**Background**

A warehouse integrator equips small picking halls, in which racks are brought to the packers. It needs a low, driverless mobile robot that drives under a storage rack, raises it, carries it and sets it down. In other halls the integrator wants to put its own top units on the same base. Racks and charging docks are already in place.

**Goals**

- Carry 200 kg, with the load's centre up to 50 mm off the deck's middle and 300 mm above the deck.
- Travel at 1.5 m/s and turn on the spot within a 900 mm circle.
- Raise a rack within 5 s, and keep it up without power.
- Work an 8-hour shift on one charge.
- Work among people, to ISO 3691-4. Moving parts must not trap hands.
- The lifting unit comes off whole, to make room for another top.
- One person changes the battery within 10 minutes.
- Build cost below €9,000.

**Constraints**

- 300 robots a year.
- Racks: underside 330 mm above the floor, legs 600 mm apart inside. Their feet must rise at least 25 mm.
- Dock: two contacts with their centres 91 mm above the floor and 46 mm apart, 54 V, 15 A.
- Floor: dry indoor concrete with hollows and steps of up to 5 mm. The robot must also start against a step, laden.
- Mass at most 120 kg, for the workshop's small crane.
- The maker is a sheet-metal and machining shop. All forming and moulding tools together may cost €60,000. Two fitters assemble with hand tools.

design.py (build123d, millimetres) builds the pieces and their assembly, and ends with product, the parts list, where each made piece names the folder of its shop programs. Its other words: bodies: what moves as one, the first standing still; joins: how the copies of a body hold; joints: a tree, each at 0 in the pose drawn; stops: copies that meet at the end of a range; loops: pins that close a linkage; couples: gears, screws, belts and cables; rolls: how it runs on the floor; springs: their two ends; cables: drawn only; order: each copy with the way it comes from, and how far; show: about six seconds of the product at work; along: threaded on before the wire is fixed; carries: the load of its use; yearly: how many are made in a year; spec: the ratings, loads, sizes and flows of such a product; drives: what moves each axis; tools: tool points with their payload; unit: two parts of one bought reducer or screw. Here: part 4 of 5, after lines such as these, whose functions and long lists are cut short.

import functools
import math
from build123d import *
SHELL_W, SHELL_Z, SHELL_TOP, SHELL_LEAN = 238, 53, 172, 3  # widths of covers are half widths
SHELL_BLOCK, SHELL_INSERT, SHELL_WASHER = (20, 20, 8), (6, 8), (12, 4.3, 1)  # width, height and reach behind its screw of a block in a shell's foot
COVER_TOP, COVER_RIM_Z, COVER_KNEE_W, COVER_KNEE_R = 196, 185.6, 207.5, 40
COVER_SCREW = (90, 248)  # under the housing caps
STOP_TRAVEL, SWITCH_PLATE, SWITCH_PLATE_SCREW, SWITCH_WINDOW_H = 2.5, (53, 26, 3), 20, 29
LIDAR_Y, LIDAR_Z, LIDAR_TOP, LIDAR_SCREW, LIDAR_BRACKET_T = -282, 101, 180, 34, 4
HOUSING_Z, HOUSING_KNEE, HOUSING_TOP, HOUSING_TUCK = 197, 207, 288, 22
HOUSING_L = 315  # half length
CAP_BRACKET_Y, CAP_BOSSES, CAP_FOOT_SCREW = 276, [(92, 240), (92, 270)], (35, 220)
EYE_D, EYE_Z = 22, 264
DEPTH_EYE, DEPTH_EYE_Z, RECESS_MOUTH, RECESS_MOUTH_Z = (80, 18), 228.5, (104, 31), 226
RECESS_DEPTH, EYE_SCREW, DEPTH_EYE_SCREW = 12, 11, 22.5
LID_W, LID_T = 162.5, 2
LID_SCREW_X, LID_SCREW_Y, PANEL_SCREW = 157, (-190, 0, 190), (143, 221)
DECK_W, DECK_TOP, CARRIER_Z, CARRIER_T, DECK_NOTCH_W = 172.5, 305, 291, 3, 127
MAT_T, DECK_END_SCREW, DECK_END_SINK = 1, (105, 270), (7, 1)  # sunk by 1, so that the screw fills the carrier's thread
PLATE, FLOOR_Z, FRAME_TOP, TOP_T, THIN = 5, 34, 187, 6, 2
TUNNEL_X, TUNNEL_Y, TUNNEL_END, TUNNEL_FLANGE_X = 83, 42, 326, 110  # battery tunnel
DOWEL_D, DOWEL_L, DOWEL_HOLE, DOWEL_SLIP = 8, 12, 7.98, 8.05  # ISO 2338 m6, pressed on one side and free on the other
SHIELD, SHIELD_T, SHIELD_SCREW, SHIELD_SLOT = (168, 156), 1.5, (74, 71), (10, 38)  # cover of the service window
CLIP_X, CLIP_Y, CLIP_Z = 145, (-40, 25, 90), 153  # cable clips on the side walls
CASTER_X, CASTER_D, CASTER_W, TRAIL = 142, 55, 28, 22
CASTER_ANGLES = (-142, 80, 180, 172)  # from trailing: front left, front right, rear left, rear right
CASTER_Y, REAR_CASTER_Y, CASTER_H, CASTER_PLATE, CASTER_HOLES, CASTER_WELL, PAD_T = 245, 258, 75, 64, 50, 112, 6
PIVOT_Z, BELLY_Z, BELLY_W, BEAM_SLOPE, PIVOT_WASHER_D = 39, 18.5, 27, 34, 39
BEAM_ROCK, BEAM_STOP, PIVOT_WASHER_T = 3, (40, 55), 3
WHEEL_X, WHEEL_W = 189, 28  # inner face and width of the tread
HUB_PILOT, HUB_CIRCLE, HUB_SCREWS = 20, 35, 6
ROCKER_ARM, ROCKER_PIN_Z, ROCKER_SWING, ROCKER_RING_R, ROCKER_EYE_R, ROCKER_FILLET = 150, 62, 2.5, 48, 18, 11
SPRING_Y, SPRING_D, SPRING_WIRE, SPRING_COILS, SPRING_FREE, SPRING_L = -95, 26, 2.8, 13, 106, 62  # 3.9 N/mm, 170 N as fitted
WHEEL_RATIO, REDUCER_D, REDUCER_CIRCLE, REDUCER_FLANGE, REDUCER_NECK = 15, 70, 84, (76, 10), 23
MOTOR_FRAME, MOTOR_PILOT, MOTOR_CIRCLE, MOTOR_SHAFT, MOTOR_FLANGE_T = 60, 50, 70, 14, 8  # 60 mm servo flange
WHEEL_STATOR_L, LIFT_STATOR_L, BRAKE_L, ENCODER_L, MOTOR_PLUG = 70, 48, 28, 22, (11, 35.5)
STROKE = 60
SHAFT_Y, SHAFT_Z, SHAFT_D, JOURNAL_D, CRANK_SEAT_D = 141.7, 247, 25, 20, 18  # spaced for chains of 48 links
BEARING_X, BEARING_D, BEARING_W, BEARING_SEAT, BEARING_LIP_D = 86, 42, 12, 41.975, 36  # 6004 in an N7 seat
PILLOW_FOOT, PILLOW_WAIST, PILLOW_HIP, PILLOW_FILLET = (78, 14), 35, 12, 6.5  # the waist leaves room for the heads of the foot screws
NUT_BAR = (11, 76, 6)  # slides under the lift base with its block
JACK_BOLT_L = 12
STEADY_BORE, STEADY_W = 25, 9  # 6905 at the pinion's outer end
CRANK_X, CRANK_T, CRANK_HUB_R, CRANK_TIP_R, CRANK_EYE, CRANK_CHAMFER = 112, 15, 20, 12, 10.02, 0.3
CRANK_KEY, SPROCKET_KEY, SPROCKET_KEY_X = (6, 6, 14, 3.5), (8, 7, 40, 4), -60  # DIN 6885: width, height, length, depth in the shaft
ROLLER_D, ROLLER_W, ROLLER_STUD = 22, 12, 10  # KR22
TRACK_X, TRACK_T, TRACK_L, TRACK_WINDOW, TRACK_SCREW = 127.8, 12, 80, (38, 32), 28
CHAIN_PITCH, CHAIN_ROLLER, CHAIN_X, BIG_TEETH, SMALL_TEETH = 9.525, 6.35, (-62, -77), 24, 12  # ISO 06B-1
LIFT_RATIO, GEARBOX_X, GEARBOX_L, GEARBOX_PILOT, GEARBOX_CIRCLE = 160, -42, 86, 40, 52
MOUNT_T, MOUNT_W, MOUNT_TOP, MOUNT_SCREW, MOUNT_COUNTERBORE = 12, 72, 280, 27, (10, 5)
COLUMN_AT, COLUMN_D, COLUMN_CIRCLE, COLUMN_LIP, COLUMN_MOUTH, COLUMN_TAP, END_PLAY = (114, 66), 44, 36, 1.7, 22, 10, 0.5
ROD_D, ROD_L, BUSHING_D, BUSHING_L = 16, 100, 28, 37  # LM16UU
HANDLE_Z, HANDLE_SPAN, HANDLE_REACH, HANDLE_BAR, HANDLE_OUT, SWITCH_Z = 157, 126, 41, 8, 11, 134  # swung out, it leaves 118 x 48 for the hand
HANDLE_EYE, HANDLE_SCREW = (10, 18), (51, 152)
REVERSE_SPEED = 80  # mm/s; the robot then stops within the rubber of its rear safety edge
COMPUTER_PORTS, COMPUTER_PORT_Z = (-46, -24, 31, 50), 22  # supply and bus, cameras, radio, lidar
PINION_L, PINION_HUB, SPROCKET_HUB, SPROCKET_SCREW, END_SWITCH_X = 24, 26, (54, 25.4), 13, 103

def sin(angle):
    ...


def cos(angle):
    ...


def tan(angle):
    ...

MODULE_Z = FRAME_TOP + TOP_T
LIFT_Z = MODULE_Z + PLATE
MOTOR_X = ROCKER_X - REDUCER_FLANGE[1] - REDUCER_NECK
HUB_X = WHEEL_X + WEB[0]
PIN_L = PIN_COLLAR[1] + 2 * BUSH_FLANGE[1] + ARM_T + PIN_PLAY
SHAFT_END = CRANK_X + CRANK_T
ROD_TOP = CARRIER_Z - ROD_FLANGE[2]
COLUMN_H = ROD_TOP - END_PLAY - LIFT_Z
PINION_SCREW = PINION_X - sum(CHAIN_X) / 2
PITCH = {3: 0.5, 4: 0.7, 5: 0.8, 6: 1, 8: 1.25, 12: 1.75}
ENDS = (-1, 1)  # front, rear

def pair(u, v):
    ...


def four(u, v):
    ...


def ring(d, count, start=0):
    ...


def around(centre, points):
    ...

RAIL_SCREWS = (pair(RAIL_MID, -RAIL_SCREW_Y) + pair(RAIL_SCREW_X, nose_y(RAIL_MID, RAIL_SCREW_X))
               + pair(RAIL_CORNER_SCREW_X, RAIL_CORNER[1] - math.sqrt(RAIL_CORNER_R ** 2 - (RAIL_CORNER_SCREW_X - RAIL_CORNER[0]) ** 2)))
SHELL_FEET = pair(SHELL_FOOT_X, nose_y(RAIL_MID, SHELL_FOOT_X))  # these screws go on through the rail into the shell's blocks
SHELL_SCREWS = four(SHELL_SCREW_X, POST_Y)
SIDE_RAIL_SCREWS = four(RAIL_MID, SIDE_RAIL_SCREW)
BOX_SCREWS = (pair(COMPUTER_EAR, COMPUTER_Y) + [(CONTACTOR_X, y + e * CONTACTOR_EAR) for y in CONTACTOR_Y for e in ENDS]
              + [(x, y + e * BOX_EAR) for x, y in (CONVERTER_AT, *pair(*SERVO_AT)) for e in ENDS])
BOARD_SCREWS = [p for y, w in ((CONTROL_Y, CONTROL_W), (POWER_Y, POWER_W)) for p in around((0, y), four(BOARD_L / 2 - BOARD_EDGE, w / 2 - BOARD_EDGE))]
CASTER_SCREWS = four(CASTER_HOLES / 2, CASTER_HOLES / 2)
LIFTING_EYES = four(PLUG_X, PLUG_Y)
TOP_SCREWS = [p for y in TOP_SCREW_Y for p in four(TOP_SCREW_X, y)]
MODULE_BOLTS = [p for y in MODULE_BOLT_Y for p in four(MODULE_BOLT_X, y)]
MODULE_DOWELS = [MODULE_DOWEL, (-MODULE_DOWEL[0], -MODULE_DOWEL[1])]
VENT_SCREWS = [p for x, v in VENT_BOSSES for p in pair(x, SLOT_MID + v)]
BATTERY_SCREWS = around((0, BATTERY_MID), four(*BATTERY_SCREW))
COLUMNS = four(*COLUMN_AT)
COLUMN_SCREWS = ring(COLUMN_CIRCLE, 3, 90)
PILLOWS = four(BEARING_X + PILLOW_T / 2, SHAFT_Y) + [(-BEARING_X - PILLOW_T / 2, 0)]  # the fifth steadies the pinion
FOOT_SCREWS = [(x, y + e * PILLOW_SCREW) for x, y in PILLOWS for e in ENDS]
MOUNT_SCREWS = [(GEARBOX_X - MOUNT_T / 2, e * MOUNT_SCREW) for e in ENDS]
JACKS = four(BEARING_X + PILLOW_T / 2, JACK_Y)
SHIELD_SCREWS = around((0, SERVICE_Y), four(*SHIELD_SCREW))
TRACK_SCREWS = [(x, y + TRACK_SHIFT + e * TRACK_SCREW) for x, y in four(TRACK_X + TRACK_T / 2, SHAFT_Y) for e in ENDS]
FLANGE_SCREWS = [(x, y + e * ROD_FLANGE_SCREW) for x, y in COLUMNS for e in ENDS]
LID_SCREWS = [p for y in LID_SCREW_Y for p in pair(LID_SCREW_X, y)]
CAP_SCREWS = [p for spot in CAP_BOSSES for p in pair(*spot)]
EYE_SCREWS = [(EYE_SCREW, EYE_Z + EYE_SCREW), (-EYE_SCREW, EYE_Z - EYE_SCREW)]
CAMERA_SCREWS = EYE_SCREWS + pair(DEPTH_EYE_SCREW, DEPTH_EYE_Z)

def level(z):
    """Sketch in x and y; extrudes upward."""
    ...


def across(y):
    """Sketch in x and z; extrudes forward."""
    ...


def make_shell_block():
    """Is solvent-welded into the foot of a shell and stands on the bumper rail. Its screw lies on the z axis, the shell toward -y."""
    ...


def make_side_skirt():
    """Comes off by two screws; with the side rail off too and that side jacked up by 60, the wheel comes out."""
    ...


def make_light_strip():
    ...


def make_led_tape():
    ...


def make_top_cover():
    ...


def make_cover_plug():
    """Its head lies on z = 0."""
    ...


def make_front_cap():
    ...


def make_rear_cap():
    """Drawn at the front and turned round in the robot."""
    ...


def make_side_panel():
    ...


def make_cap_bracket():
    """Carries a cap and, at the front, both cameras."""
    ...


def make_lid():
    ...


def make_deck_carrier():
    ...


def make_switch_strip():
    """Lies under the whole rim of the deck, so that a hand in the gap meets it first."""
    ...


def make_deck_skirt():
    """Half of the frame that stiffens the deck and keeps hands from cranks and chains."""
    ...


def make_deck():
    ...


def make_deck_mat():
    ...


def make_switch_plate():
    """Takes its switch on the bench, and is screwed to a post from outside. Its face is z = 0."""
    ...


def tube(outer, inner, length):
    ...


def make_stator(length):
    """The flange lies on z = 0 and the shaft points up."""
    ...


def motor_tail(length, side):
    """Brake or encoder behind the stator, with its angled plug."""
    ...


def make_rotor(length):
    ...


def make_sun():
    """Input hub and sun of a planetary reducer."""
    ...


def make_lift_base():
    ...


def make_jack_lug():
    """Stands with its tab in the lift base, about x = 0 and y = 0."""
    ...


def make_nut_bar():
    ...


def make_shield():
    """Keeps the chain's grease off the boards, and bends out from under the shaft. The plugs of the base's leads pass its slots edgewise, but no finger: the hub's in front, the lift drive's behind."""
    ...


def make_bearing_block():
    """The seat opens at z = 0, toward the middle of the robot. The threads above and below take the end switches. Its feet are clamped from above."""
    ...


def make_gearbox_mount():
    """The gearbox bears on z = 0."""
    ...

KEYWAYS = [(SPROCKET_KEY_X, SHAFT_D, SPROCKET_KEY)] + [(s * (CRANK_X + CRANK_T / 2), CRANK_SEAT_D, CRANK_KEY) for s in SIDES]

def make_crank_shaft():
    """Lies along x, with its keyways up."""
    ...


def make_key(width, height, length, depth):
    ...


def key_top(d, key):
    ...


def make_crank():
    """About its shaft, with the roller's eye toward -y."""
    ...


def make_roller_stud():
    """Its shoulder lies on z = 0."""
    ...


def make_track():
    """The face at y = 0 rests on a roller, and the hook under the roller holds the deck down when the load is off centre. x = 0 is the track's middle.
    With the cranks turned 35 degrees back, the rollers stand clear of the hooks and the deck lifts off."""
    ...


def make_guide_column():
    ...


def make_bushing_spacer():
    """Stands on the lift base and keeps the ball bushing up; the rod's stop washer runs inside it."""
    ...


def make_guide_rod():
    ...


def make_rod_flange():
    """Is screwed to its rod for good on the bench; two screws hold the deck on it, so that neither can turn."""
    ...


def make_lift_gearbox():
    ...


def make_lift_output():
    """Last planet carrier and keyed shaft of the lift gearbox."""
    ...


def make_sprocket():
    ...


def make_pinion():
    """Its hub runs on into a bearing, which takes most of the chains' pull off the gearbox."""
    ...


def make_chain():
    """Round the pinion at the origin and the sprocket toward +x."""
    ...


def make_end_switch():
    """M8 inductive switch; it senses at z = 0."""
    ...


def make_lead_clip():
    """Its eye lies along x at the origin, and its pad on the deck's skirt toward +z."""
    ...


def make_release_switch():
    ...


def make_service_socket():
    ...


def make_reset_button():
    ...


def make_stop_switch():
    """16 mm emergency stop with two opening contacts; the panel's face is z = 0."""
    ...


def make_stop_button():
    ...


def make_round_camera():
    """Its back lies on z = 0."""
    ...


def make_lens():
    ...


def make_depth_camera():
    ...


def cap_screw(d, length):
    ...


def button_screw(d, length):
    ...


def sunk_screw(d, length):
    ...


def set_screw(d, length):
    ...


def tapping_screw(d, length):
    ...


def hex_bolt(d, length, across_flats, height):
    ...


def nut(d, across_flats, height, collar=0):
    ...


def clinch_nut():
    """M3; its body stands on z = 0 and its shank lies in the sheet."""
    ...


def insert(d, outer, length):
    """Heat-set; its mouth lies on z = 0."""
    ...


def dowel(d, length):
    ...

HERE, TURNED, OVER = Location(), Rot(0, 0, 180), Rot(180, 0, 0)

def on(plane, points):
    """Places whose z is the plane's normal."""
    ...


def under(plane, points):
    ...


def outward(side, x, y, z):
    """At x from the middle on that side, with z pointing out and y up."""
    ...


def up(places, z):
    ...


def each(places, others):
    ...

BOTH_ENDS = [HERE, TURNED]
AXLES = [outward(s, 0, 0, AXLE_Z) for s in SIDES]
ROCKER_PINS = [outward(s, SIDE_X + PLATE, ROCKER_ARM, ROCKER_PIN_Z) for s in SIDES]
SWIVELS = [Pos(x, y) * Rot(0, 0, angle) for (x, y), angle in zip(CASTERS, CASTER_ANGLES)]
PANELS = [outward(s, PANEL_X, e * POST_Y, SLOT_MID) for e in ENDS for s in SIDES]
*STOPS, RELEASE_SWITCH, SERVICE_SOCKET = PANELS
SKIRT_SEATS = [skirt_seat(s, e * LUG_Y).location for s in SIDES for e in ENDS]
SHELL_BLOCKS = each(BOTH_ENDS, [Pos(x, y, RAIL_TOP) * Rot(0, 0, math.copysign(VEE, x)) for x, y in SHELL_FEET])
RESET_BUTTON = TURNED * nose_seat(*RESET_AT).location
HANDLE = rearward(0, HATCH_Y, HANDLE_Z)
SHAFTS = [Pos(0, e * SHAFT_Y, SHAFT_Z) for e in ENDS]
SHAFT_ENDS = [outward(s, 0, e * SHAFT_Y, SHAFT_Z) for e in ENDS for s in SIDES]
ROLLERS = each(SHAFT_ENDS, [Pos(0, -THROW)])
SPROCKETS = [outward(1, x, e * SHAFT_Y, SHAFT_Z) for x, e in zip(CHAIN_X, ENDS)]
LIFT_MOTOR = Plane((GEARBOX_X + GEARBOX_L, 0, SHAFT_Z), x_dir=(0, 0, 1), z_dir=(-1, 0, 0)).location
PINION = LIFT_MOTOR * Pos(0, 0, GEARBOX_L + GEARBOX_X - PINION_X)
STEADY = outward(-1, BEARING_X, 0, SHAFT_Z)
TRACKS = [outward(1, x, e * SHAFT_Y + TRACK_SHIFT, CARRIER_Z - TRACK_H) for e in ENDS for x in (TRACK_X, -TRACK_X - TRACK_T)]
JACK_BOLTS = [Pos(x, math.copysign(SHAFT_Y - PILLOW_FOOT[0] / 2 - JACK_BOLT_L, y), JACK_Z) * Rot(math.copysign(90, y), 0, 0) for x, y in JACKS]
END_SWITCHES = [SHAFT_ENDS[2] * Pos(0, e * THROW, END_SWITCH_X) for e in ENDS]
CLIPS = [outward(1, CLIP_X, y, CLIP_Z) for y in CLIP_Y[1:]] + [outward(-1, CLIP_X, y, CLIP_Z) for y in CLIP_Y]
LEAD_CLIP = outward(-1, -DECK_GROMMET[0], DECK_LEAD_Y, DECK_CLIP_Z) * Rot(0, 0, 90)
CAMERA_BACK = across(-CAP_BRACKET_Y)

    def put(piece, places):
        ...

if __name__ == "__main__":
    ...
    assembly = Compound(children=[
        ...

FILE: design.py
        *put(button_screw(4, 10), on(level(SHELL_TOP + SHELL_WASHER[2]), SHELL_SCREWS)),  # Shell screw
        *put(make_shell_block(), SHELL_BLOCKS),  # Shell block
        *put(insert(5, *SHELL_INSERT), each(SHELL_BLOCKS, [OVER])),  # Shell insert
        *put(button_screw(5, 25), each(BOTH_ENDS, under(level(FLOOR_Z), SHELL_FEET))),  # Shell foot screw
        RESET_BUTTON * make_reset_button(),  # Reset button-1
        *put(make_side_skirt(), BOTH_ENDS),  # Side skirt
        *put(button_screw(5, 8), SKIRT_SEATS),  # Skirt screw
        *put(make_switch_plate(), PANELS),  # Switch plate
        *put(button_screw(4, 8), each(PANELS, on(level(0), pair(SWITCH_PLATE_SCREW, 0)))),  # Plate screw
        *put(make_stop_switch(), STOPS),  # Stop switch
        *put(make_stop_button(), STOPS),  # Stop button
        RELEASE_SWITCH * make_release_switch(),  # Release switch-1
        SERVICE_SOCKET * make_service_socket(),  # Service socket-1
        *put(make_light_strip(), BOTH_ENDS),  # Light strip
        *put(make_led_tape(), BOTH_ENDS),  # LED tape
        HERE * make_top_cover(),  # Top cover-1
        *put(button_screw(4, 10), on(level(COVER_TOP + SHELL_WASHER[2]), four(*COVER_SCREW))),  # Cover screw
        *put(make_cover_plug(), on(level(COVER_TOP), LIFTING_EYES)),  # Cover plug

        HERE * make_lift_base(),  # Lift base-1
        *put(make_jack_lug(), on(level(0), JACKS)),  # Jack lug
        *put(hex_bolt(6, JACK_BOLT_L, 10, 4), JACK_BOLTS),  # Jack bolt
        *put(dowel(DOWEL_D, DOWEL_L), on(level(FRAME_TOP), MODULE_DOWELS)),  # Module dowel
        *put(cap_screw(6, 12), on(level(LIFT_Z), MODULE_BOLTS)),  # Module bolt
        HERE * make_shield(),  # Shield-1
        *put(button_screw(4, 6), on(level(LIFT_Z + SHIELD_T), SHIELD_SCREWS)),  # Shield screw
        *put(make_bearing_block(), up(SHAFT_ENDS, BEARING_X) + [STEADY]),  # Bearing block
        *put(make_nut_bar(), on(level(MODULE_Z - NUT_BAR[2]), PILLOWS)),  # Nut bar
        *put(cap_screw(6, 25), on(level(LIFT_Z + PILLOW_FOOT[1]), FOOT_SCREWS)),  # Foot screw
        *put(cap_screw(6, 16), under(level(MODULE_Z), MOUNT_SCREWS)),  # Mount screw
        *put(tube(BEARING_D, 27.6, BEARING_W), up(SHAFT_ENDS, BEARING_X)),  # Outer ring
        *put(tube(27, JOURNAL_D, BEARING_W), up(SHAFT_ENDS, BEARING_X)),  # Inner ring
        STEADY * Pos(0, 0, BEARING_W - STEADY_W) * tube(BEARING_D, 31.6, STEADY_W),  # Steady outer ring-1
        STEADY * Pos(0, 0, BEARING_W - STEADY_W) * tube(31, STEADY_BORE, STEADY_W),  # Steady inner ring-1
        *put(make_crank_shaft(), SHAFTS),  # Crank shaft
        *put(make_key(*SPROCKET_KEY), each(SHAFTS, [Pos(SPROCKET_KEY_X, 0, SHAFT_D / 2 - SPROCKET_KEY[3])])),  # Sprocket key
        *put(make_key(*CRANK_KEY), each(SHAFTS, [Pos(x, 0, d / 2 - key[3]) for x, d, key in KEYWAYS[1:]])),  # Crank key
        *put(make_crank(), up(SHAFT_ENDS, CRANK_X)),  # Crank
        *put(set_screw(5, 8), each(SHAFTS, [Pos(x, 0, key_top(d, key) + 8) for x, d, key in KEYWAYS[1:]])),  # Crank screw
        *put(make_roller_stud(), up(ROLLERS, SHAFT_END)),  # Roller stud
        *put(tube(ROLLER_D, 12.06, ROLLER_W), up(ROLLERS, SHAFT_END + 0.6)),  # Roller
        *put(nut(ROLLER_STUD, 16, 5), up(ROLLERS, CRANK_X - 5)),  # Roller nut
        *put(make_sprocket(), SPROCKETS),  # Sprocket
        *put(set_screw(6, 10), each(SPROCKETS, under(across(key_top(SHAFT_D, SPROCKET_KEY) + 10), [(0, SPROCKET_SCREW)]))),  # Sprocket screw
        PINION * make_pinion(),  # Pinion-1
        *put(set_screw(4, 4), each([PINION], under(across(13), [(0, PINION_SCREW)]))),  # Pinion screw
        *put(make_chain(), [Pos(x, 0, SHAFT_Z) * outward(e, 0, 0, 0) for x, e in zip(CHAIN_X, ENDS)]),  # Chain
        outward(-1, -GEARBOX_X, 0, SHAFT_Z) * make_gearbox_mount(),  # Gearbox mount-1
        *put(cap_screw(5, 16), each([LIFT_MOTOR], on(level(GEARBOX_L + MOUNT_T - MOUNT_COUNTERBORE[1]), ring(GEARBOX_CIRCLE, 4, 45)))),  # Gearbox screw
        LIFT_MOTOR * make_lift_gearbox(),  # Lift gearbox-1
        LIFT_MOTOR * make_sun(),  # Lift sun-1
        LIFT_MOTOR * make_lift_output(),  # Lift output-1
        LIFT_MOTOR * make_stator(LIFT_STATOR_L),  # Lift stator-1
        LIFT_MOTOR * make_rotor(LIFT_STATOR_L),  # Lift rotor-1
        LIFT_MOTOR * Pos(0, 0, -LIFT_STATOR_L) * motor_tail(BRAKE_L, -1),  # Lift brake-1
        LIFT_MOTOR * Pos(0, 0, -LIFT_STATOR_L - BRAKE_L) * motor_tail(ENCODER_L, 1),  # Lift encoder-1
        *put(make_end_switch(), END_SWITCHES),  # End switch
        *put(nut(8, 13, 4), up(END_SWITCHES, BEARING_X - END_SWITCH_X - 4)),  # Switch nut
        *put(make_guide_column(), on(level(LIFT_Z), COLUMNS)),  # Guide column
        *put(cap_screw(4, 12), each(on(level(MODULE_Z), COLUMNS), under(level(0), COLUMN_SCREWS))),  # Column screw
        *put(tube(BUSHING_D, ROD_D + 0.04, BUSHING_L), on(level(LIFT_Z + COLUMN_H - COLUMN_LIP - BUSHING_L), COLUMNS)),  # Ball bushing
        *put(make_bushing_spacer(), on(level(LIFT_Z), COLUMNS)),  # Bushing spacer
        *put(make_guide_rod(), on(level(ROD_TOP - ROD_L), COLUMNS)),  # Guide rod
        *put(tube(24, 8.4, 2), under(level(ROD_TOP - ROD_L), COLUMNS)),  # Stop washer
        *put(button_screw(8, 12), under(level(ROD_TOP - ROD_L - 2), COLUMNS)),  # Rod screw
        *put(make_rod_flange(), on(level(ROD_TOP), COLUMNS)),  # Rod flange
        *put(sunk_screw(8, 20), on(level(CARRIER_Z), COLUMNS)),  # Rod top screw
        *put(make_track(), TRACKS),  # Track

        *put(make_side_panel(), BOTH_ENDS),  # Side panel

        *put(button_screw(4, 6), on(level(LIFT_Z + THIN), four(*PANEL_SCREW))),  # Panel screw
        *put(clinch_nut(), under(level(HOUSING_TOP - THIN), LID_SCREWS)),  # Lid nut
        HERE * make_front_cap(),  # Front cap-1
        TURNED * make_rear_cap(),  # Rear cap-1
        *put(make_cap_bracket(), BOTH_ENDS),  # Cap bracket
        *put(tapping_screw(3.5, 13), each(BOTH_ENDS, under(CAMERA_BACK.offset(-THIN), CAP_SCREWS))),  # Cap screw
        *put(button_screw(4, 6), on(level(LIFT_Z + THIN), four(*CAP_FOOT_SCREW))),  # Cap foot screw
        *put(make_round_camera(), on(CAMERA_BACK, [(0, EYE_Z)])),  # Round camera
        *put(make_lens(), on(across(4 - HOUSING_L), [(0, EYE_Z)])),  # Lens
        *put(make_depth_camera(), on(CAMERA_BACK, [(0, DEPTH_EYE_Z)])),  # Depth camera
        *put(button_screw(3, 6), under(CAMERA_BACK.offset(-THIN), CAMERA_SCREWS)),  # Camera screw
        HERE * make_lid(),  # Lid-1
        *put(sunk_screw(3, 8), on(level(HOUSING_TOP + LID_T), LID_SCREWS)),  # Lid screw
        HERE * make_deck_carrier(),  # Deck carrier-1
        *put(make_deck_skirt(), BOTH_ENDS),  # Deck skirt
        HERE * make_deck(),  # Deck-1
        HERE * make_deck_mat(),  # Deck mat-1
        HERE * make_switch_strip(),  # Switch strip-1
        LEAD_CLIP * make_lead_clip(),  # Lead clip-1
        *put(sunk_screw(6, 25), on(level(DECK_TOP - MAT_T), TRACK_SCREWS)),  # Deck screw
        *put(sunk_screw(6, 20), on(level(DECK_TOP - MAT_T), FLANGE_SCREWS)),  # Flange screw
        *put(sunk_screw(3, 12), on(level(DECK_TOP - MAT_T - DECK_END_SINK[1]), four(*DECK_END_SCREW))),  # Deck end screw
    ])


# ================================================================ The product
def named(piece, first=1, last=None):
    return [f"{piece}-{k}" for k in range(first, (last or first) + 1)]


def numbered(k, *pieces):
    return [f"{piece}-{k}" for piece in pieces]


def share(piece, k, count):
    """The k-th set of count copies."""
    return named(piece, (k - 1) * count + 1, k * count)


def made(material, finish, **words):
    return {"material": material, "finish": finish, **words}


def bought(name, finish, material, grams, threads=(), **words):
    return {"bought": name, "finish": finish, "material": material, "grams": grams, **({"threads": list(threads)} if threads else {}), **words}


def tapped(d, points, z0, z1, pitch=None, male=False):
    return [{"male": male, "d": d, "pitch": pitch or PITCH[d], "from": [u, v, z0], "to": [u, v, z1]} for u, v in points]


def spot(place, x=0, y=0, z=0):
    return tuple((place * Pos(x, y, z)).position)


UP, DOWN, FRONT, REAR, LEFT, RIGHT = (0, 0, 1), (0, 0, -1), (0, -1, 0), (0, 1, 0), (1, 0, 0), (-1, 0, 0)
OUT = {1: LEFT, 2: RIGHT}  # by the number of a left or right copy
IN = {1: RIGHT, 2: LEFT}


def step(copies, way=None, travel=300):
    copies = [copies] if isinstance(copies, str) else copies
    return {"put": copies, "from": way, "travel": travel} if way else {"put": copies}


def group(name, *steps):
    return {"group": name, "steps": list(steps)}


FRAME_PAINT, SHELL_PAINT, SILVER, BRIGHT = "#333335 paint", "#323234 plastic", "#d2d3d5 paint", "zinc steel"
STEEL, SHEET, ALLOY, BENT_ALLOY = "mild steel S235", "steel DC01", "aluminium 6061-T6", "aluminium 5052-H32"
MADE = {
    **{name: made(STEEL, FRAME_PAINT) for name in ("Floor plate", "Front wall", "Rear wall", "Side wall", "Tunnel wall", "Bridge", "Pivot boss", "Shell post", "Skirt lug", "Switch plate", "Hatch")},
    **{name: made(STEEL, BRIGHT) for name in ("Top plate", "Beam", "Beam pad", "Caster pad", "Pivot washer", "Lidar bracket", "Lift base", "Jack lug", "Rod flange", "Wheel hub")},
    "Deck carrier": made(STEEL, "#6a6b6e paint"),
    "Deck skirt": made(STEEL, "#2a2a2c paint"),
    **{name: made(ALLOY, "aluminium") for name in ("Pivot block", "Rocker", "Bearing block", "Gearbox mount", "Guide column")},
    **{name: made("steel C45", "blackened steel") for name in ("Pivot pin", "Crank shaft", "Crank")},
    "Track": made("wear steel 450 HB", "blackened steel"),
    "Guide rod": made("hardened shaft steel", "steel"),
    "Tyre": made("TPU", "black rubber"),
    **{name: made("aluminium 6063-T6", "aluminium") for name in ("Bumper rail", "Side rail")},
    **{name: made("acetal (POM)", "white plastic") for name in ("Battery runner", "Battery guide")},
    "Charge block": made("acetal (POM)", "black plastic"),
    "Charge contact": made("copper", "copper"),
    "Shelf": made(BENT_ALLOY, "aluminium"),
    "Control board": made("FR4", "green plastic"),
    "Power board": made("FR4", "green plastic"),
    **{name: made(BENT_ALLOY, FRAME_PAINT) for name in ("Scanner floor", "Scanner roof")},
    **{name: made("ABS", SHELL_PAINT) for name in ("Front shell", "Rear shell", "Vent panel")},
    **{name: made("ABS", SILVER) for name in ("Side skirt", "Top cover", "Front cap", "Rear cap")},
    "Light strip": made("acrylic", "#00c4ff plastic"),
    "Side panel": made(SHEET, SILVER),
    "Cap bracket": made(SHEET, BRIGHT),
    "Lid": made(BENT_ALLOY, "#2a2a2c paint"),
    "Deck": made(ALLOY, "#202022 paint"),
    "Deck mat": made("rubber NBR", "black rubber"),
    "Bushing spacer": made(ALLOY, "aluminium"),
    "Shield": made("PET", "clear"),
    **{name: made(STEEL, BRIGHT) for name in ("Hoist pad", "Nut bar")},
    "Spring stem": made("free-cutting steel 11SMnPb30", BRIGHT),
    "Rocker spring": made("spring steel", "blackened steel"),
    "Shell block": made("ABS", SHELL_PAINT),
}
# Screws and plain nuts of frame, casters, drives, lift and deck are set with medium thread locker; those of the covers and the jack bolts have a nylon patch.
STANDARD = {
    "ISO4762 M3x16": ["Fan screw"], "ISO4762 M4x6": ["Box screw"], "ISO4762 M4x8": ["Socket screw", "Wall screw"], "ISO4762 M4x12": ["Contact screw", "Column screw"],
    "ISO4762 M5x10": ["Bracket screw"], "ISO4762 M5x12": ["Shelf screw"], "ISO4762 M5x16": ["Motor screw", "Gearbox screw"], "ISO4762 M5x35": ["Reducer screw"], "ISO4762 M5x45": ["Block screw"],
    "ISO4762 M6x12": ["Module bolt"], "ISO4762 M6x16": ["Hub screw", "Mount screw"], "ISO4762 M6x25": ["Foot screw"], "ISO4762 M8x25": ["Block bolt"], "ISO4762 M8x35": ["Pad screw"],
    "ISO7380 M3x6": ["Board screw", "Speaker screw", "Camera screw"], "ISO7380 M4x6": ["Niche screw", "Shield screw", "Panel screw", "Cap foot screw"],
    "ISO7380 M4x8": ["Plate screw"], "ISO7380 M4x10": ["Handle screw", "Shell screw", "Cover screw"], "ISO7380 M4x20": ["Charge screw"], "ISO7380 M5x8": ["Skirt screw"],
    "ISO7380 M5x10": ["Hatch screw", "Lidar screw"], "ISO7380 M5x16": ["Rail screw"], "ISO7380 M5x20": ["Runner screw"], "ISO7380 M5x25": ["Shell foot screw"], "ISO7380 M6x12": ["Caster screw"],
    "ISO7380 M8x12": ["Rod screw"], "ISO4017 M6x12": ["Jack bolt"], "ISO4017 M6x60": ["Stem bolt"], "ISO4017 M12x60": ["Pin bolt"],
    "ISO10642 M3x8": ["Lid screw"], "ISO10642 M3x12": ["Deck end screw"], "ISO10642 M5x12": ["Top screw"], "ISO10642 M6x20": ["Flange screw"], "ISO10642 M6x25": ["Deck screw"], "ISO10642 M8x20": ["Rod top screw"],
    "ISO4026 M4x4": ["Pinion screw"], "ISO4026 M5x8": ["Crank screw"], "ISO4026 M6x10": ["Sprocket screw"], "TAPPING 2.9x13": ["Vent screw"], "TAPPING 3.5x13": ["Cap screw"],
    "ISO4035 M8x1": ["Switch nut"], "ISO4035 M10x1": ["Roller nut"], "ISO7089 M12": ["Pin washer"], "INSERT M5x8": ["Shell insert"],
    "ISO2338 8x12": ["Module dowel", "Pad dowel"], "CLINCH M3": ["Lid nut"], "STANDOFF M3x10": ["Board standoff"], "STANDOFF M4x7": ["Brow standoff"], "BEARING 6004": ["Outer ring", "Inner ring"],
}
WHEEL_MOTOR = "brushless servo motor 48 V 400 W, 1.27 N m at 3000 rpm, 60 mm flange, with 24 V brake and encoder"
LIFT_SERVO = "brushless servo motor 48 V 200 W, 0.64 N m at 3000 rpm, 60 mm flange, with 24 V brake and encoder"
WHEEL_REDUCER = "planetary wheel reducer 15:1, two stages, 45 N m, 2.5 kN radial, flange output"
LIFT_REDUCER = "planetary gearbox 160:1, three stages, size 60, 44 N m, 70 N m peak"
CASTER, STOP, FOLLOWER, CAMERA = "twin-wheel swivel castor 55 mm, 100 kg", "emergency stop switch 16 mm, two NC contacts, 24 V 1 A", "cam follower KR22, sealed", "USB camera 5 V 1 W with wide-angle lens"
FOLDING_HANDLE, STEADY_BEARING = "folding handle 126 mm, M4, 500 N", "sealed ball bearing 6905, 25 x 42 x 9"
MOTOR_THREADS = tapped(5, ring(MOTOR_CIRCLE, 4, 45), 0, 10)
PANEL_THREAD = tapped(16, [(0, 0)], 0, -12, 1, True)
BOUGHT = {
    "Wheel stator": bought(WHEEL_MOTOR, "#202022 paint", "aluminium", 900), "Wheel rotor": bought(WHEEL_MOTOR, "steel", "steel", 350),
    "Wheel brake": bought(WHEEL_MOTOR, "#55575a paint", "steel", 420), "Wheel encoder": bought(WHEEL_MOTOR, "black plastic", "aluminium", 130),
    "Wheel reducer": bought(WHEEL_REDUCER, "steel", "steel", 1050, MOTOR_THREADS + tapped(5, ring(REDUCER_CIRCLE, 4, 45), REDUCER_NECK + REDUCER_FLANGE[1], REDUCER_NECK)),
    "Wheel sun": bought(WHEEL_REDUCER, "steel", "steel", 70), "Wheel bearing": bought(WHEEL_REDUCER, "steel", "steel", 40), "Wheel seal": bought(WHEEL_REDUCER, "black rubber", "rubber NBR", 12),
    "Wheel flange": bought(WHEEL_REDUCER, "steel", "steel", 600, tapped(6, ring(HUB_CIRCLE, HUB_SCREWS), HUB_X - MOTOR_X, HUB_X - MOTOR_X - 12)),
    "Lift stator": bought(LIFT_SERVO, "#202022 paint", "aluminium", 620), "Lift rotor": bought(LIFT_SERVO, "steel", "steel", 240),
    "Lift brake": bought(LIFT_SERVO, "#55575a paint", "steel", 420), "Lift encoder": bought(LIFT_SERVO, "black plastic", "aluminium", 130),
    "Lift gearbox": bought(LIFT_REDUCER, "steel", "steel", 850, MOTOR_THREADS + tapped(5, ring(GEARBOX_CIRCLE, 4, 45), GEARBOX_L, GEARBOX_L - 11)),
    "Lift sun": bought(LIFT_REDUCER, "steel", "steel", 70), "Lift output": bought(LIFT_REDUCER, "steel", "steel", 400),
    "Caster plate": bought(CASTER, BRIGHT, "steel", 245),
    "Caster fork": bought(CASTER, BRIGHT, "steel", 165), "Caster wheel": bought(CASTER, "black rubber", "PA6", 100),
    "Stop pin": bought("hardened dowel pin ISO 8734 12 m6 x 40", "steel", "bearing steel", 35),
    "Bush": bought("flanged plain bush 20 x 23 x 11.5, PTFE on bronze", "bronze", "bronze", 13),
    "Shim": bought("shim ring DIN 988 20 x 28 x 1", "steel", "steel", 2.4),
    "Buffer": bought("rubber buffer washer 12 x 24 x 4, 80 Shore A", "black rubber", "rubber NBR", 2),
    "Shell washer": bought("large washer ISO 7093 M4, captive on its screw", BRIGHT, "steel", 0.8),
    "Switch strip": bought("self-adhesive safety switch strip 3 x 20, cut to outline, two channels, 24 V, 25 N, gives 1 mm", "#6a6b6e plastic", "PVC", 140),
    "Steady outer ring": bought(STEADY_BEARING, "steel", "bearing steel", 28), "Steady inner ring": bought(STEADY_BEARING, "steel", "bearing steel", 14),
    "Grommet": bought("rubber grommet for a 16 mm hole", "black rubber", "rubber EPDM", 2),
    "Window grommet": bought("rubber grommet for a 40 x 60 opening", "black rubber", "rubber EPDM", 6),
    "Cable clip": bought("self-adhesive cable clip 6 mm", "black plastic", "PA6", 1),
    "Lead clip": bought("self-adhesive stand-off cable clip 2.5 mm, 12 mm high", "black plastic", "PA6", 1),
    "Cover plug": bought("rubber blanking plug for a 22 mm hole", "#d2d3d5 plastic", "rubber EPDM", 1),
    "Side bumper": bought("self-adhesive rubber buffer strip 15 mm", "black rubber", "rubber EPDM", 50),
    "Safety edge": bought("self-adhesive safety edge 15 mm, two NC channels, 24 V", "black rubber", "rubber EPDM", 145),
    "LED tape": bought("self-adhesive side-emitting LED tape 24 V 6 W, cyan", "white plastic", "silicone", 25),
    "Battery": bought("LiFePO4 battery pack 48 V 20 Ah with BMS, thermistors, 40 A fuse, charge contactor and drawer plug", "#24406a paint", "steel", 11000,
                      [{"male": False, "d": 5, "pitch": 0.8, "from": [x, TUNNEL_END, z], "to": [x, TUNNEL_END - 10, z]} for x, z in BATTERY_SCREWS]),
    "Battery socket": bought("floating drawer socket, two 50 A and four signal contacts", "black plastic", "PBT-GF30", 45),
    "Contact sleeve": bought("copper spacer sleeve 7 x 4.3 x 6", "copper", "copper", 1.3),
    "Handle base": bought(FOLDING_HANDLE, "black plastic", "aluminium", 30, tapped(4, pair(HANDLE_SCREW[0], HANDLE_SCREW[1] - HANDLE_Z), 0, 6.5)),
    "Handle": bought(FOLDING_HANDLE, "steel", "stainless steel", 90),
    "Ring terminal": bought("angled ring terminal M4, 6 mm2", "copper", "copper", 2),
    "Power switch": bought("push button switch 16 mm, 48 V 1 A", "steel", "stainless steel", 15, PANEL_THREAD),
    "Reset button": bought("push button switch 16 mm, one NO contact, 24 V 1 A", "#2060c0 plastic", "PA6", 8, PANEL_THREAD),
    "Release switch": bought("key switch 16 mm, one NC and one NO contact, 24 V 2 A", "steel", "stainless steel", 20, PANEL_THREAD),
    "Service socket": bought("DC socket 16 mm, 24 V 2 A", "black plastic", "PA6", 8, PANEL_THREAD),
    "Stop switch": bought(STOP, "black plastic", "PA6", 12, PANEL_THREAD), "Stop button": bought(STOP, "#e8262a plastic", "PC", 6),
    "Panel nut": bought("panel nut M16 x 1", "brass", "brass", 3, tapped(16, [(0, 0)], 0, 3, 1)),
    "Computer": bought("fanless navigation computer 24 V 25 W with inertial sensor", "#303236 paint", "aluminium", 900),
    "Port plug": bought("angled cable plug, moulded on its lead", "black plastic", "PA6", 6),
    "USB hub": bought("self-powered USB 3 hub, 24 V input, 1 W, two ports of 5 V 0.9 A each", "#303236 paint", "aluminium", 35),
    "Servo drive": bought("servo drive 48 V, 15 A, 40 A peak, CANopen, with two STO inputs, encoder output and separately fed brake output", "#1c1c1e paint", "aluminium", 300),
    "Safety controller": bought(f"safety controller 24 V 3 W, PL d, with monitored reset input, CANopen and speed monitor for two encoders, set to {REVERSE_SPEED} mm/s backward", "#e8c018 plastic", "PC", 150),
    "Brake chopper": bought("brake chopper 48 V with 4.7 ohm resistor, on at 57 V, 1 kJ a stop", "aluminium", "aluminium", 220),
    "Contactor": bought("DC contactor 48 V 50 A with mirror contact, coil 24 V 2 W with economiser", "black plastic", "PBT-GF30", 190),
    "Converter": bought("DC-DC converter 48 V to 24 V, 150 W", "aluminium", "aluminium", 300),
    "Radio": bought("Wi-Fi client 24 V 4 W with two antennas, powered over Ethernet", "black plastic", "aluminium", 220),
    "Fan": bought("fan 40 x 40 x 10, 24 V 1 W", "black plastic", "PBT-GF30", 15),
    "Fan guard": bought("finger guard for a 40 mm fan", "black plastic", "PA6", 2),
    "Speaker": bought("box speaker 8 ohm 2 W", "black plastic", "ABS", 45),
    "Lidar": bought("safety laser scanner 24 V 4 W, two OSSD outputs, inputs for eight fields, Ethernet", "#08080a plastic", "aluminium", 670, tapped(5, four(LIDAR_SCREW, LIDAR_SCREW), LIDAR_Z, LIDAR_Z + 9)),
    "Round camera": bought(CAMERA, "#18181a plastic", "aluminium", 45, tapped(3, around((0, -EYE_Z), EYE_SCREWS), 0, 6)), "Lens": bought(CAMERA, "#33402c plastic", "glass", 2),
    "Depth camera": bought("stereo depth camera, USB 5 V 3 W, 90 x 25 mm", "#38383a plastic", "aluminium", 72, tapped(3, pair(DEPTH_EYE_SCREW, 0), 0, 6)),
    "Roller stud": bought(FOLLOWER, "steel", "bearing steel", 26, tapped(10, [(0, 0)], -11, -23, 1, True)), "Roller": bought(FOLLOWER, "steel", "bearing steel", 20),
    "Sprocket": bought("sprocket 06B-1, 24 teeth, bore 25, keyway in line with a tooth gap", "steel", "steel", 460,
                       [{"male": False, "d": 6, "pitch": 1, "from": [0, SPROCKET_HUB[0] / 2, SPROCKET_SCREW], "to": [0, 15.8, SPROCKET_SCREW]}]),
    "Pinion": bought("double sprocket for two 06B-1 chains, 12 teeth, bore 14 with keyway, hub 25 k6", "steel", "steel", 150,
                     [{"male": False, "d": 4, "pitch": 0.7, "from": [0, PINION_HUB / 2, PINION_SCREW], "to": [0, 9.1, PINION_SCREW]}]),
    "Chain": bought("roller chain 06B-1, 48 links", "blackened steel", "steel", 190),
    "Sprocket key": bought("parallel key DIN 6885 A 8 x 7 x 40", "steel", "steel", 17), "Crank key": bought("parallel key DIN 6885 A 6 x 6 x 14", "steel", "steel", 4),
    "Ball bushing": bought("linear ball bushing LM16UU", "steel", "bearing steel", 70),
    "Stop washer": bought("large washer ISO 7093 M8", BRIGHT, "steel", 6),
    "End switch": bought("inductive proximity switch M8 x 1, 24 V", "brass", "brass", 12, tapped(8, [(0, 0)], -0.5, -28, 1, True)),
}

# ---------------------------------------------------------------- Bodies and joints
HANDS = {1: "left", 2: "right"}
CORNERS = {1: "front left", 2: "front right", 3: "rear left", 4: "rear right"}
SHAFT_NAMES = {1: "front", 2: "rear"}
BODIES = {"frame": ["Floor plate-1"], "beam": ["Beam-1", *named("Beam pad", 1, 2), *named("Bush", 5, 6), *named("Caster plate", 1, 2), *named("Caster screw", 1, 8)]}
JOINTS, STOPS_AT = [], []


def joint(name, kind, base, body, copies, at, axis, **words):
    BODIES.setdefault(body, copies)
    JOINTS.append({"name": name, "type": kind, "on": base, "moves": body, "at": at, "axis": axis, **words})


def stop(name, at, first, second):
    STOPS_AT.append({"joint": name, "at": at, "between": [first, second]})


joint("beam", "hinge", "frame", "beam", [], (0, -CASTER_Y, PIVOT_Z), REAR, range=[-BEAM_ROCK, BEAM_ROCK])
stop("beam", -BEAM_ROCK, "Beam-1", "Stop pin-1")
stop("beam", BEAM_ROCK, "Beam-1", "Stop pin-2")
for k, hand in HANDS.items():
    rocker, axle = f"{hand} rocker", AXLES[k - 1]
    joint(rocker, "hinge", "frame", rocker, numbered(k, "Rocker", "Wheel reducer", "Wheel seal", "Wheel stator", "Wheel brake", "Wheel encoder", "Caster pad", "Pad dowel") + [f"Caster plate-{k + 2}"]
          + share("Bush", k, 2) + share("Wheel bearing", k, 2) + share("Reducer screw", k, 4) + share("Motor screw", k, 4) + share("Pad screw", k, 2) + share("Caster screw", k + 2, 4),
          spot(ROCKER_PINS[k - 1], z=PIN_L / 2), RIGHT, range=[-ROCKER_SWING, ROCKER_SWING])
    stop(rocker, -ROCKER_SWING, *numbered(k, "Rocker", "Buffer"))
    stop(rocker, ROCKER_SWING, *numbered(k, "Rocker", "Spring stem"))
    joint(f"{hand} wheel", "hinge", rocker, f"{hand} wheel", numbered(k, "Wheel hub", "Tyre", "Wheel flange") + share("Hub screw", k, HUB_SCREWS), spot(axle, z=WHEEL_X), LEFT)
    joint(f"{hand} rotor", "hinge", rocker, f"{hand} rotor", numbered(k, "Wheel rotor", "Wheel sun"), spot(axle, z=MOTOR_X), LEFT)
    joint(f"{hand} stop", "slide", "frame", f"{hand} stop button", [f"Stop button-{k}"], spot(STOPS[k - 1]), IN[k], range=[0, STOP_TRAVEL], holds_by=numbered(k, "Stop switch", "Stop button"))
for k, corner in CORNERS.items():
    swivel = SWIVELS[k - 1]
    joint(f"{corner} swivel", "hinge", "beam" if k < 3 else f"{HANDS[k - 2]} rocker", f"{corner} fork", [f"Caster fork-{k}"], spot(swivel, z=CASTER_H - 10), UP)
    joint(f"{corner} caster", "hinge", f"{corner} fork", f"{corner} caster", [f"Caster wheel-{k}"], spot(swivel, 0, TRAIL, CASTER_D / 2), (cos(CASTER_ANGLES[k - 1]), sin(CASTER_ANGLES[k - 1]), 0))
for k, end in SHAFT_NAMES.items():
    joint(f"{end} cranks", "hinge", "frame", f"{end} shaft", numbered(k, "Crank shaft", "Sprocket", "Sprocket key", "Sprocket screw")
          + [c for piece in ("Inner ring", "Crank", "Crank key", "Crank screw", "Roller stud", "Roller nut") for c in share(piece, k, 2)],
          spot(SHAFTS[k - 1]), LEFT, **({"range": [0, 180]} if k == 1 else {}))
for k, corner in CORNERS.items():
    joint(f"{corner} roller", "hinge", f"{SHAFT_NAMES[(k + 1) // 2]} shaft", f"{corner} roller", [f"Roller-{k}"], spot(ROLLERS[k - 1], z=TRACK_X + TRACK_T / 2), LEFT)
joint("handle", "hinge", "frame", "handle", ["Handle-1"], spot(HANDLE, z=HANDLE_OUT), LEFT, range=[0, 90], holds_by="hand")
joint("lift pinion", "hinge", "frame", "lift pinion", numbered(1, "Lift output", "Pinion", "Pinion screw", "Steady inner ring"), spot(PINION), LEFT)
joint("lift rotor", "hinge", "frame", "lift rotor", numbered(1, "Lift rotor", "Lift sun"), spot(LIFT_MOTOR), LEFT)
joint("lift", "slide", "frame", "deck", numbered(1, "Deck carrier", "Deck", "Deck mat", "Switch strip", "Lead clip") + named("Deck skirt", 1, 2) + named("Deck screw", 1, len(TRACK_SCREWS)) + named("Flange screw", 1, len(FLANGE_SCREWS))
      + [c for piece in ("Track", "Guide rod", "Rod flange", "Rod top screw", "Stop washer", "Rod screw", "Deck end screw") for c in named(piece, 1, 4)], (*COLUMN_AT, CARRIER_Z), UP, range=[0, STROKE])
# The stroke ends at the cranks' dead centres; these stops lie 0.5 and 0.8 beyond and only keep the deck captive
for k in CORNERS:
    stop("lift", 0, *numbered(k, "Rod flange", "Guide column"))
    stop("lift", STROKE, *numbered(k, "Stop washer", "Ball bushing"))

LID_NUTS = named("Lid nut", 1, len(LID_SCREWS))
JOINS = (
    # MIG fillets, stitched
    [["Floor plate-1", wall, "weld"] for wall in ["Front wall-1", *named("Side wall", 1, 2), *named("Rear wall", 1, 2), *named("Tunnel wall", 1, 2)]]
    + [[a, b, "weld"] for k in HANDS for a, b in ((f"Side wall-{k}", "Front wall-1"), (f"Side wall-{k}", f"Rear wall-{k}"), (f"Tunnel wall-{k}", f"Rear wall-{k}"),
                                                  ("Bridge-1", f"Tunnel wall-{k}"), (f"Pivot boss-{k}", f"Side wall-{k}"), (f"Pivot boss-{k}", "Floor plate-1"), (f"Shell post-{k}", "Front wall-1"),
                                                  (f"Shell post-{k + 2}", f"Rear wall-{k}"), (f"Skirt lug-{2 * k - 1}", "Front wall-1"), (f"Skirt lug-{2 * k}", f"Rear wall-{k}"),
                                                  (f"Beam pad-{k}", "Beam-1"), (f"Deck skirt-{k}", "Deck carrier-1"))]
    + [[f"{piece}-{k}", host, "weld"] for piece, host in (("Jack lug", "Lift base-1"), ("Hoist pad", "Top plate-1")) for k in CORNERS]
    + [[f"Bush-{k}", f"Rocker-{(k + 1) // 2}" if k < 5 else "Beam-1", "press"] for k in range(1, 7)]
    + [[*numbered(k, "Outer ring", "Bearing block"), "press"] for k in CORNERS]
    + [[f"Inner ring-{k}", f"Crank shaft-{(k + 1) // 2}", "press"] for k in CORNERS]
    + [[copy, host, "press"] for copies, host in ((named("Stop pin", 1, 2), "Pivot block-1"), (named("Module dowel", 1, 2), "Top plate-1")) for copy in copies]
    + [[*numbered(k, "Pad dowel", "Caster pad"), "press"] for k in HANDS]
    + [["Steady outer ring-1", "Bearing block-5", "press"], ["Steady inner ring-1", "Pinion-1", "press"]]
    + [[f"{plug}-{k}", host, "press"] for plug, host in (("Cover plug", "Top cover-1"), ("Port plug", "Computer-1")) for k in range(1, 5)]
    # Self-clinching parts: the sheet flows into a groove of theirs
    + [[copy, host, "press"] for copies, host in ((named("Board standoff", 1, len(BOARD_SCREWS)), "Shelf-1"), (named("Brow standoff", 1, 2), "Scanner roof-1"),
                                                  (LID_NUTS[::2], "Side panel-1"), (LID_NUTS[1::2], "Side panel-2")) for copy in copies]
    + [[f"Cable clip-{k}", f"Side wall-{1 if k < len(CLIP_Y) else 2}", "glue"] for k in range(1, len(CLIPS) + 1)]
    + [["Lead clip-1", "Deck skirt-2", "glue"]]
    + [[*numbered(k, "Tyre", "Wheel hub"), "overmould"] for k in HANDS]
    + [[*numbered(k, *pieces), "glue"] for pieces in (("Safety edge", "Bumper rail"), ("Side bumper", "Side rail")) for k in HANDS]
    + [[f"{piece}-{k}", shell, "glue"] for piece in ("Light strip", "LED tape") for k, shell in ((1, "Front shell-1"), (2, "Rear shell-1"))]
    + [[f"Shell block-{k}", "Front shell-1" if k < 3 else "Rear shell-1", "glue"] for k in CORNERS]
    + [[*numbered(k, "Shell insert", "Shell block"), "press"] for k in CORNERS]
    + [[copy, "Deck-1", "glue"] for copy in ("Deck mat-1", "Switch strip-1")])


# ---------------------------------------------------------------- Order of assembly
def drive_unit(k):
    return group(f"{HANDS[k]} drive", step(f"Rocker-{k}"), step(f"Bush-{2 * k - 1}", IN[k], 60), step(f"Bush-{2 * k}", OUT[k], 60),
                 step(numbered(k, "Wheel reducer", "Wheel sun", "Wheel flange", "Wheel seal") + share("Wheel bearing", k, 2), IN[k], 100), step(share("Reducer screw", k, 4), OUT[k], 70),
                 step(numbered(k, "Wheel stator", "Wheel rotor", "Wheel brake", "Wheel encoder"), IN[k], 60), step(share("Motor screw", k, 4), IN[k], 140),
                 step(f"@{HANDS[k]} wheel", OUT[k], 50), step(share("Hub screw", k, HUB_SCREWS), OUT[k], 40))


def shaft_unit(k):
    steps = [step(f"Crank shaft-{k}"), step(f"Sprocket key-{k}", UP, 30), step(f"Sprocket-{k}", RIGHT, 120), step(f"Sprocket screw-{k}", UP, 50)]
    for side in HANDS:
        n = 2 * k + side - 2
        steps += [step(f"@bearing block {n}", OUT[side], 70), step(f"Crank key-{n}", UP, 60), step(f"@crank {n}", OUT[side], 50), step(f"Crank screw-{n}", UP, 50)]
    return group(f"{SHAFT_NAMES[k]} shaft", *steps)


def caster(k):
    return numbered(k, "Caster plate", "Caster fork", "Caster wheel")


def caster_screws(first, casters):
    """They go in from below."""
    return [{"put": [f"Caster screw-{4 * (first + n - 1) + k}" for n in range(casters)], "path": [(0, 0, -12.5), (math.copysign(40, x), math.copysign(40, y), 0)]}
            for k, (x, y) in enumerate(CASTER_SCREWS, 1)]


def switch_unit(k, *pieces):
    """Its nut is tightened on the bench, and the plate is screwed on from outside."""
    side = 2 - k % 2
    return [group(f"{CORNERS[k]} switch", step(f"Switch plate-{k}"), step(list(pieces), OUT[side], 40), step(f"Panel nut-{k}", IN[side], 30)),
            step(f"@{CORNERS[k]} switch", OUT[side], 60), step(share("Plate screw", k, 2), OUT[side], 40)]


def shell_unit(k, shell, inward, *more):
    """Its blocks are glued in on a jig that has the rail's holes."""
    return group(f"{SHAFT_NAMES[k]} shell", step(shell), step(share("Shell block", k, 2), inward, 40), step(share("Shell insert", k, 2), DOWN, 30), *more)


RESET_WAY = tuple(Plane(RESET_BUTTON).z_dir)
ORDER = [
    step("Floor plate-1"), step(named("Tunnel wall", 1, 2), UP, 200), step("Bridge-1", FRONT, 100), step(named("Rear wall", 1, 2), UP, 200),
    step("Front wall-1", UP, 200), step(named("Side wall", 1, 2), UP, 200), step(named("Pivot boss", 1, 2), UP, 200),
    step(["Shell post-1", "Shell post-3", *named("Skirt lug", 1, 2)], LEFT, 60), step(["Shell post-2", "Shell post-4", *named("Skirt lug", 3, 4)], RIGHT, 60),
    group("pivot", step("Pivot block-1"), step(named("Stop pin", 1, 2), FRONT, 50), step("Pivot pin-3", FRONT, 50), step("Shim-1", FRONT, 50)),
    group("beam", step("Beam-1"), step(named("Beam pad", 1, 2), DOWN, 80), step("Bush-5", REAR, 60), step("Bush-6", FRONT, 60), step(caster(1), DOWN, 80), step(caster(2), DOWN, 80),
          *caster_screws(1, 2), step("@pivot", REAR, 90), step("Shim-2", FRONT, 60), step("Pivot washer-3", FRONT, 60), step("Pin washer-3", FRONT, 60), step("Pin bolt-3", FRONT, 110)),
    step("@beam", UP, 200), step(named("Block screw", 1, 2), UP, 180), step(named("Block bolt", 1, 2), REAR, 60),
    step(named("Battery runner", 1, 2), UP, 200), step(named("Runner screw", 1, 4), DOWN, 70),
    step(named("Battery guide", 1, 2), UP, 50), step(named("Runner screw", 5, 6), LEFT, 170), step(named("Runner screw", 7, 8), RIGHT, 170),
    {"put": named("Grommet", 1, 2), "path": [(0, 20, 0), (0, 0, 120)]}, step(named("Grommet", 3, 4), REAR, 200),
    step("Battery socket-1", UP, 60), step(named("Socket screw", 1, 2), FRONT, 100),
    group("computer", step("Computer-1"), step(named("Port plug", 1, len(COMPUTER_PORTS)), REAR, 30)),
    step("@computer", UP, 200), step(["Converter-1", *named("Contactor", 1, 2), *named("Servo drive", 1, 2)], UP, 200), step(named("Box screw", 1, len(BOX_SCREWS)), UP, 200),
    step(["Brake chopper-1", "Safety controller-1"], UP, 120), step(named("Wall screw", 1, 4), UP, 120),
    step(named("Window grommet", 1, 2), LEFT, 45), step(named("Window grommet", 3, 4), RIGHT, 45), step(named("Cable clip", 1, 2), UP, 60), step(named("Cable clip", 3, 5), UP, 60),
    *[item for k, hand in HANDS.items() for item in (
        group(f"{hand} wheel", step(f"Wheel hub-{k}"), {"put": [f"Tyre-{k}"], "in_place": "poured"}), drive_unit(k),
        step(f"Pivot pin-{k}", OUT[k], 100), step(f"@{hand} drive", OUT[k], 250), step(f"Pivot washer-{k}", OUT[k], 80), step(f"Pin washer-{k}", OUT[k], 80), step(f"Pin bolt-{k}", OUT[k], 130),
        group(f"{hand} spring", step(f"Spring stem-{k}"), step(f"Rocker spring-{k}", DOWN, 110)),
        step(f"Buffer-{k}", OUT[k], 90), {"put": [f"@{hand} spring"], "path": [(0, 0, SPRING_FREE - SPRING_L), (90 * OUT[k][0], 0, 0)]}, step(f"Stem bolt-{k}", DOWN, 100),
        group(f"{hand} caster", step(f"Caster pad-{k}"), step(f"Pad dowel-{k}", UP, 30), step(caster(k + 2), DOWN, 80), *caster_screws(k + 2, 1)),
        step(f"@{hand} caster", DOWN, 100), step(share("Pad screw", k, 2), UP, 100))],
    step("Bumper rail-1", FRONT, 400), step("Bumper rail-2", REAR, 400), step("Side rail-1", LEFT, 60), step("Side rail-2", RIGHT, 60),
    step(named("Rail screw", 1, 2 * len(RAIL_SCREWS) + len(SIDE_RAIL_SCREWS)), DOWN, 70),
    step("Safety edge-1", FRONT, 400), step("Safety edge-2", REAR, 400), step("Side bumper-1", LEFT, 60), step("Side bumper-2", RIGHT, 60),
    step("Radio-1", REAR, 200), step(named("Box screw", len(BOX_SCREWS) + 1, len(BOX_SCREWS) + 2), REAR, 200),
    group("shelf", step("Shelf-1"), step(named("Board standoff", 1, len(BOARD_SCREWS)), DOWN, 80), step(["Control board-1", "Power board-1"], UP, 30), step(named("Board screw", 1, len(BOARD_SCREWS)), UP, 30)),
    step("@shelf", UP, 200), step(named("Shelf screw", 1, 4), UP, 200),
    group("lidar", step("Lidar bracket-1"), step("Lidar-1", UP, 30), step(named("Lidar screw", 1, 4), DOWN, 50)),
    step("@lidar", UP, 150), step(named("Bracket screw", 1, 2), FRONT, 200),
    step("Scanner floor-1", UP, 100), step(named("Niche screw", 1, 4), FRONT, 200),
    step(named("Vent panel", 1, 2), UP, 80), {"put": named("Vent screw", 1, len(VENT_SCREWS)), "path": [(0, 85, 0), (0, 0, 90)]},
    step([*named("Fan", 1, 2), "Speaker-1"], UP, 100), step(named("Fan guard", 1, 2), UP, 100), step(named("Fan screw", 1, 4) + named("Speaker screw", 1, 2), REAR, 30),
    group("roof", step("Scanner roof-1"), step(named("Brow standoff", 1, 2), DOWN, 30)), step("@roof", UP, 60), step(named("Niche screw", 5, 8), FRONT, 200),
    group("top plate", step("Top plate-1"), step(named("Hoist pad", 1, 4), DOWN, 30)), step("@top plate", UP, 40), step(named("Top screw", 1, len(TOP_SCREWS)), UP, 30), step(named("Module dowel", 1, 2), UP, 30),
    shell_unit(1, "Front shell-1", REAR),
    shell_unit(2, "Rear shell-1", FRONT, step("Reset button-1", RESET_WAY, 40), step("Panel nut-6", tuple(-Vector(RESET_WAY)), 30)),
    step("@front shell", FRONT, 400), step("@rear shell", REAR, 400), step(named("Shell washer", 1, 4), UP, 50), step(named("Shell screw", 1, 4), UP, 50), step(named("Shell foot screw", 1, 4), DOWN, 70),
    *[item for k in HANDS for item in (*switch_unit(k, *numbered(k, "Stop switch", "Stop button")), step(f"Side skirt-{k}", OUT[k], 130),
                                       step(share("Skirt screw", k, 2), (OUT[k][0] * cos(SHELL_LEAN), 0, sin(SHELL_LEAN)), 40))],
    *switch_unit(3, "Release switch-1"), *switch_unit(4, "Service socket-1"),
    step(named("Light strip", 1, 2), UP, 50), step(named("LED tape", 1, 2), UP, 50), step("Top cover-1", UP, 40),
    step(named("Shell washer", 5, 8), UP, 30), step(named("Cover screw", 1, 4) + named("Cover plug", 1, 4), UP, 30),
    group("battery drawer", step("Hatch-1"), step("Charge block-1", REAR, 30), step(named("Charge screw", 1, 2), REAR, 30), step(named("Charge contact", 1, 2), REAR, 30),
          step(named("Contact sleeve", 1, 2), FRONT, 30), step(named("Ring terminal", 1, 2), FRONT, 30), step(named("Contact screw", 1, 2), FRONT, 40), step(numbered(1, "Handle base", "Handle"), REAR, 50),
          step("Power switch-1", REAR, 50), step(named("Handle screw", 1, 2) + ["Panel nut-5"], FRONT, 40), step("Battery-1", FRONT, 50), step(named("Hatch screw", 1, 4), REAR, 50)),
    step("@battery drawer", REAR, 350), step(named("Hatch screw", 5, 8), REAR, 60),
    *[group(f"bearing block {k}", step(f"Bearing block-{k}"), step(numbered(k, "Outer ring", "Inner ring"), IN[2 - k % 2], 30)) for k in CORNERS],
    *[group(f"crank {k}", step(f"Crank-{k}"), step(numbered(k, "Roller stud", "Roller"), OUT[2 - k % 2], 40), step(f"Roller nut-{k}", IN[2 - k % 2], 20)) for k in CORNERS],
    shaft_unit(1), shaft_unit(2),
    *[group(f"column {k}", step(f"Guide column-{k}"), step(f"Ball bushing-{k}", DOWN, 100), step(f"Bushing spacer-{k}", DOWN, 70)) for k in CORNERS],
    group("steady", step("Bearing block-5"), step(numbered(1, "Steady outer ring", "Steady inner ring"), LEFT, 30)),
    group("lift drive", step("Gearbox mount-1"), step(numbered(1, "Lift gearbox", "Lift sun", "Lift output"), LEFT, 60), step(named("Gearbox screw", 1, 4), RIGHT, 60),
          step(numbered(1, "Lift stator", "Lift rotor", "Lift brake", "Lift encoder"), LEFT, 60), step(share("Motor screw", 3, 4), LEFT, 120),
          step("Pinion-1", RIGHT, 40), step("Pinion screw-1", REAR, 50), step("@steady", RIGHT, 40)),
    *[group(f"rod {k}", step(f"Guide rod-{k}"), step(f"Rod flange-{k}", UP, 20), step(f"Rod top screw-{k}", UP, 40)) for k in CORNERS],
    *[group(f"side panel {k}", step(f"Side panel-{k}"), step(LID_NUTS[k - 1::2], DOWN, 30)) for k in HANDS],

    group("front cap", step("Cap bracket-1"), step(["Round camera-1", "Lens-1"], FRONT, 30), step("Depth camera-1", FRONT, 50), step(named("Camera screw", 1, 4), REAR, 80),
          step("Front cap-1", FRONT, 100), step(named("Cap screw", 1, 4), REAR, 80)),
    group("rear cap", step("Cap bracket-2"), step("Rear cap-1", REAR, 100), step(named("Cap screw", 5, 8), FRONT, 80)),
    # The module is built on a bench and goes on and off without its deck, under which its leads are unplugged. The columns float in their holes and are tightened in a jig that has the deck's holes.
    # The jack bolts tension the chains and square the shafts; only then are the foot screws tightened. Both are reached from above, so on the robot only the deck comes off for it.
    group("lift", step("Lift base-1"), step(named("Jack lug", 1, 4), UP, 30), step("Grommet-5", UP, 30), step("Shield-1", UP, 20), step(named("Shield screw", 1, 4), UP, 30),
          step("@front shaft", UP, 100), step("@rear shaft", UP, 100), step("@lift drive", UP, 100), {"put": named("Chain", 1, 2), "in_place": "wound"},
          step(named("Jack bolt", 1, 2), REAR, 25), step(named("Jack bolt", 3, 4), FRONT, 25),
          step(named("Mount screw", 1, 2) + named("Nut bar", 1, len(PILLOWS)), DOWN, 30), step(named("Foot screw", 1, len(FOOT_SCREWS)), UP, 110),
          step(named("End switch", 1, 2), RIGHT, 40), step(named("Switch nut", 1, 2), RIGHT, 25),
          *[step(f"@column {k}", UP, 110) for k in CORNERS], step(named("Column screw", 1, 12), DOWN, 30),
          *[step(f"@rod {k}", UP, 120) for k in CORNERS], step(named("Stop washer", 1, 4), DOWN, 20), step(named("Rod screw", 1, 4), DOWN, 30),
          step("Servo drive-3", UP, 110), step(named("Box screw", len(BOX_SCREWS) + 3, len(BOX_SCREWS) + 4), UP, 110),
          step("@front cap", UP, 120), step("@rear cap", UP, 120), step(named("Cap foot screw", 1, 4), UP, 120),
          step("USB hub-1", UP, 110), step(named("Box screw", len(BOX_SCREWS) + 5, len(BOX_SCREWS) + 6), UP, 110)),
    step("@lift", UP, 40), step(named("Module bolt", 1, len(MODULE_BOLTS)), UP, 120),
    # The tracks are hooked on their rollers, and stand on the lift base until the deck's screws draw them up
    *[item for k in HANDS for item in (step([f"Track-{k}", f"Track-{k + 2}"], OUT[k], 60), step(f"@side panel {k}", OUT[k], 130))], step(named("Panel screw", 1, 4), UP, 120),
    step("Lid-1", UP, 30), step(named("Lid screw", 1, len(LID_SCREWS)), UP, 30),
    # For service the deck comes off with its tracks, by the eight screws of the rod flanges; under it lie the chains, the module's bolts and plugs and, under the shield, the fuses and boards.
    # With the module off too, contactors, converter, wheel drives, safety controller, chopper and fans come out through the top plate, which stays on with its cover.
    group("deck", step("Deck carrier-1"), step("Deck skirt-1", DOWN, 90), step("Deck skirt-2", DOWN, 90), step("Deck-1", UP, 30), step(named("Deck end screw", 1, 4), UP, 40), step("Deck mat-1", UP, 20),
          step("Switch strip-1", DOWN, 90), step("Lead clip-1", LEFT, 30)),
    step("@deck", UP, 100), step(named("Flange screw", 1, len(FLANGE_SCREWS)) + named("Deck screw", 1, len(TRACK_SCREWS)), UP, 40),
]


# ---------------------------------------------------------------- Harness
def lead(d, finish, start, *moves, end, body="frame", held=1):
    """A cable from start to end by way of corners; each move names the coordinates that change. Corners have a radius of 3.3 d. Its first points, as many as held, lie on body."""
    route = [Vector(start)]
    for move in moves:
        route.append(Vector(*(move.get(axis, value) for axis, value in zip("xyz", route[-1]))))
    route.append(Vector(end))
    ways = [(b - a).normalized() for a, b in zip(route, route[1:])]
    through = [(route[0], ways[0])]
    for corner, before, after in zip(route[1:], ways, ways[1:]):
        reach = 3.3 * d * tan(before.get_angle(after) / 2)
        through += [(corner - before * reach, before), (corner + after * reach, after)]
    through.append((route[-1], ways[-1]))
    return {"d": d, "finish": finish, "through": [[body if k < held else "frame", tuple(at), tuple(way)] for k, (at, way) in enumerate(through)]}


def to(**coordinates):
    return coordinates


def above(point):
    return {"x": point[0], "y": point[1]}


POWER, SIGNAL, SAFETY, DATA, MOTOR = "#c0281e plastic", "grey plastic", "yellow plastic", "blue plastic", "orange plastic"
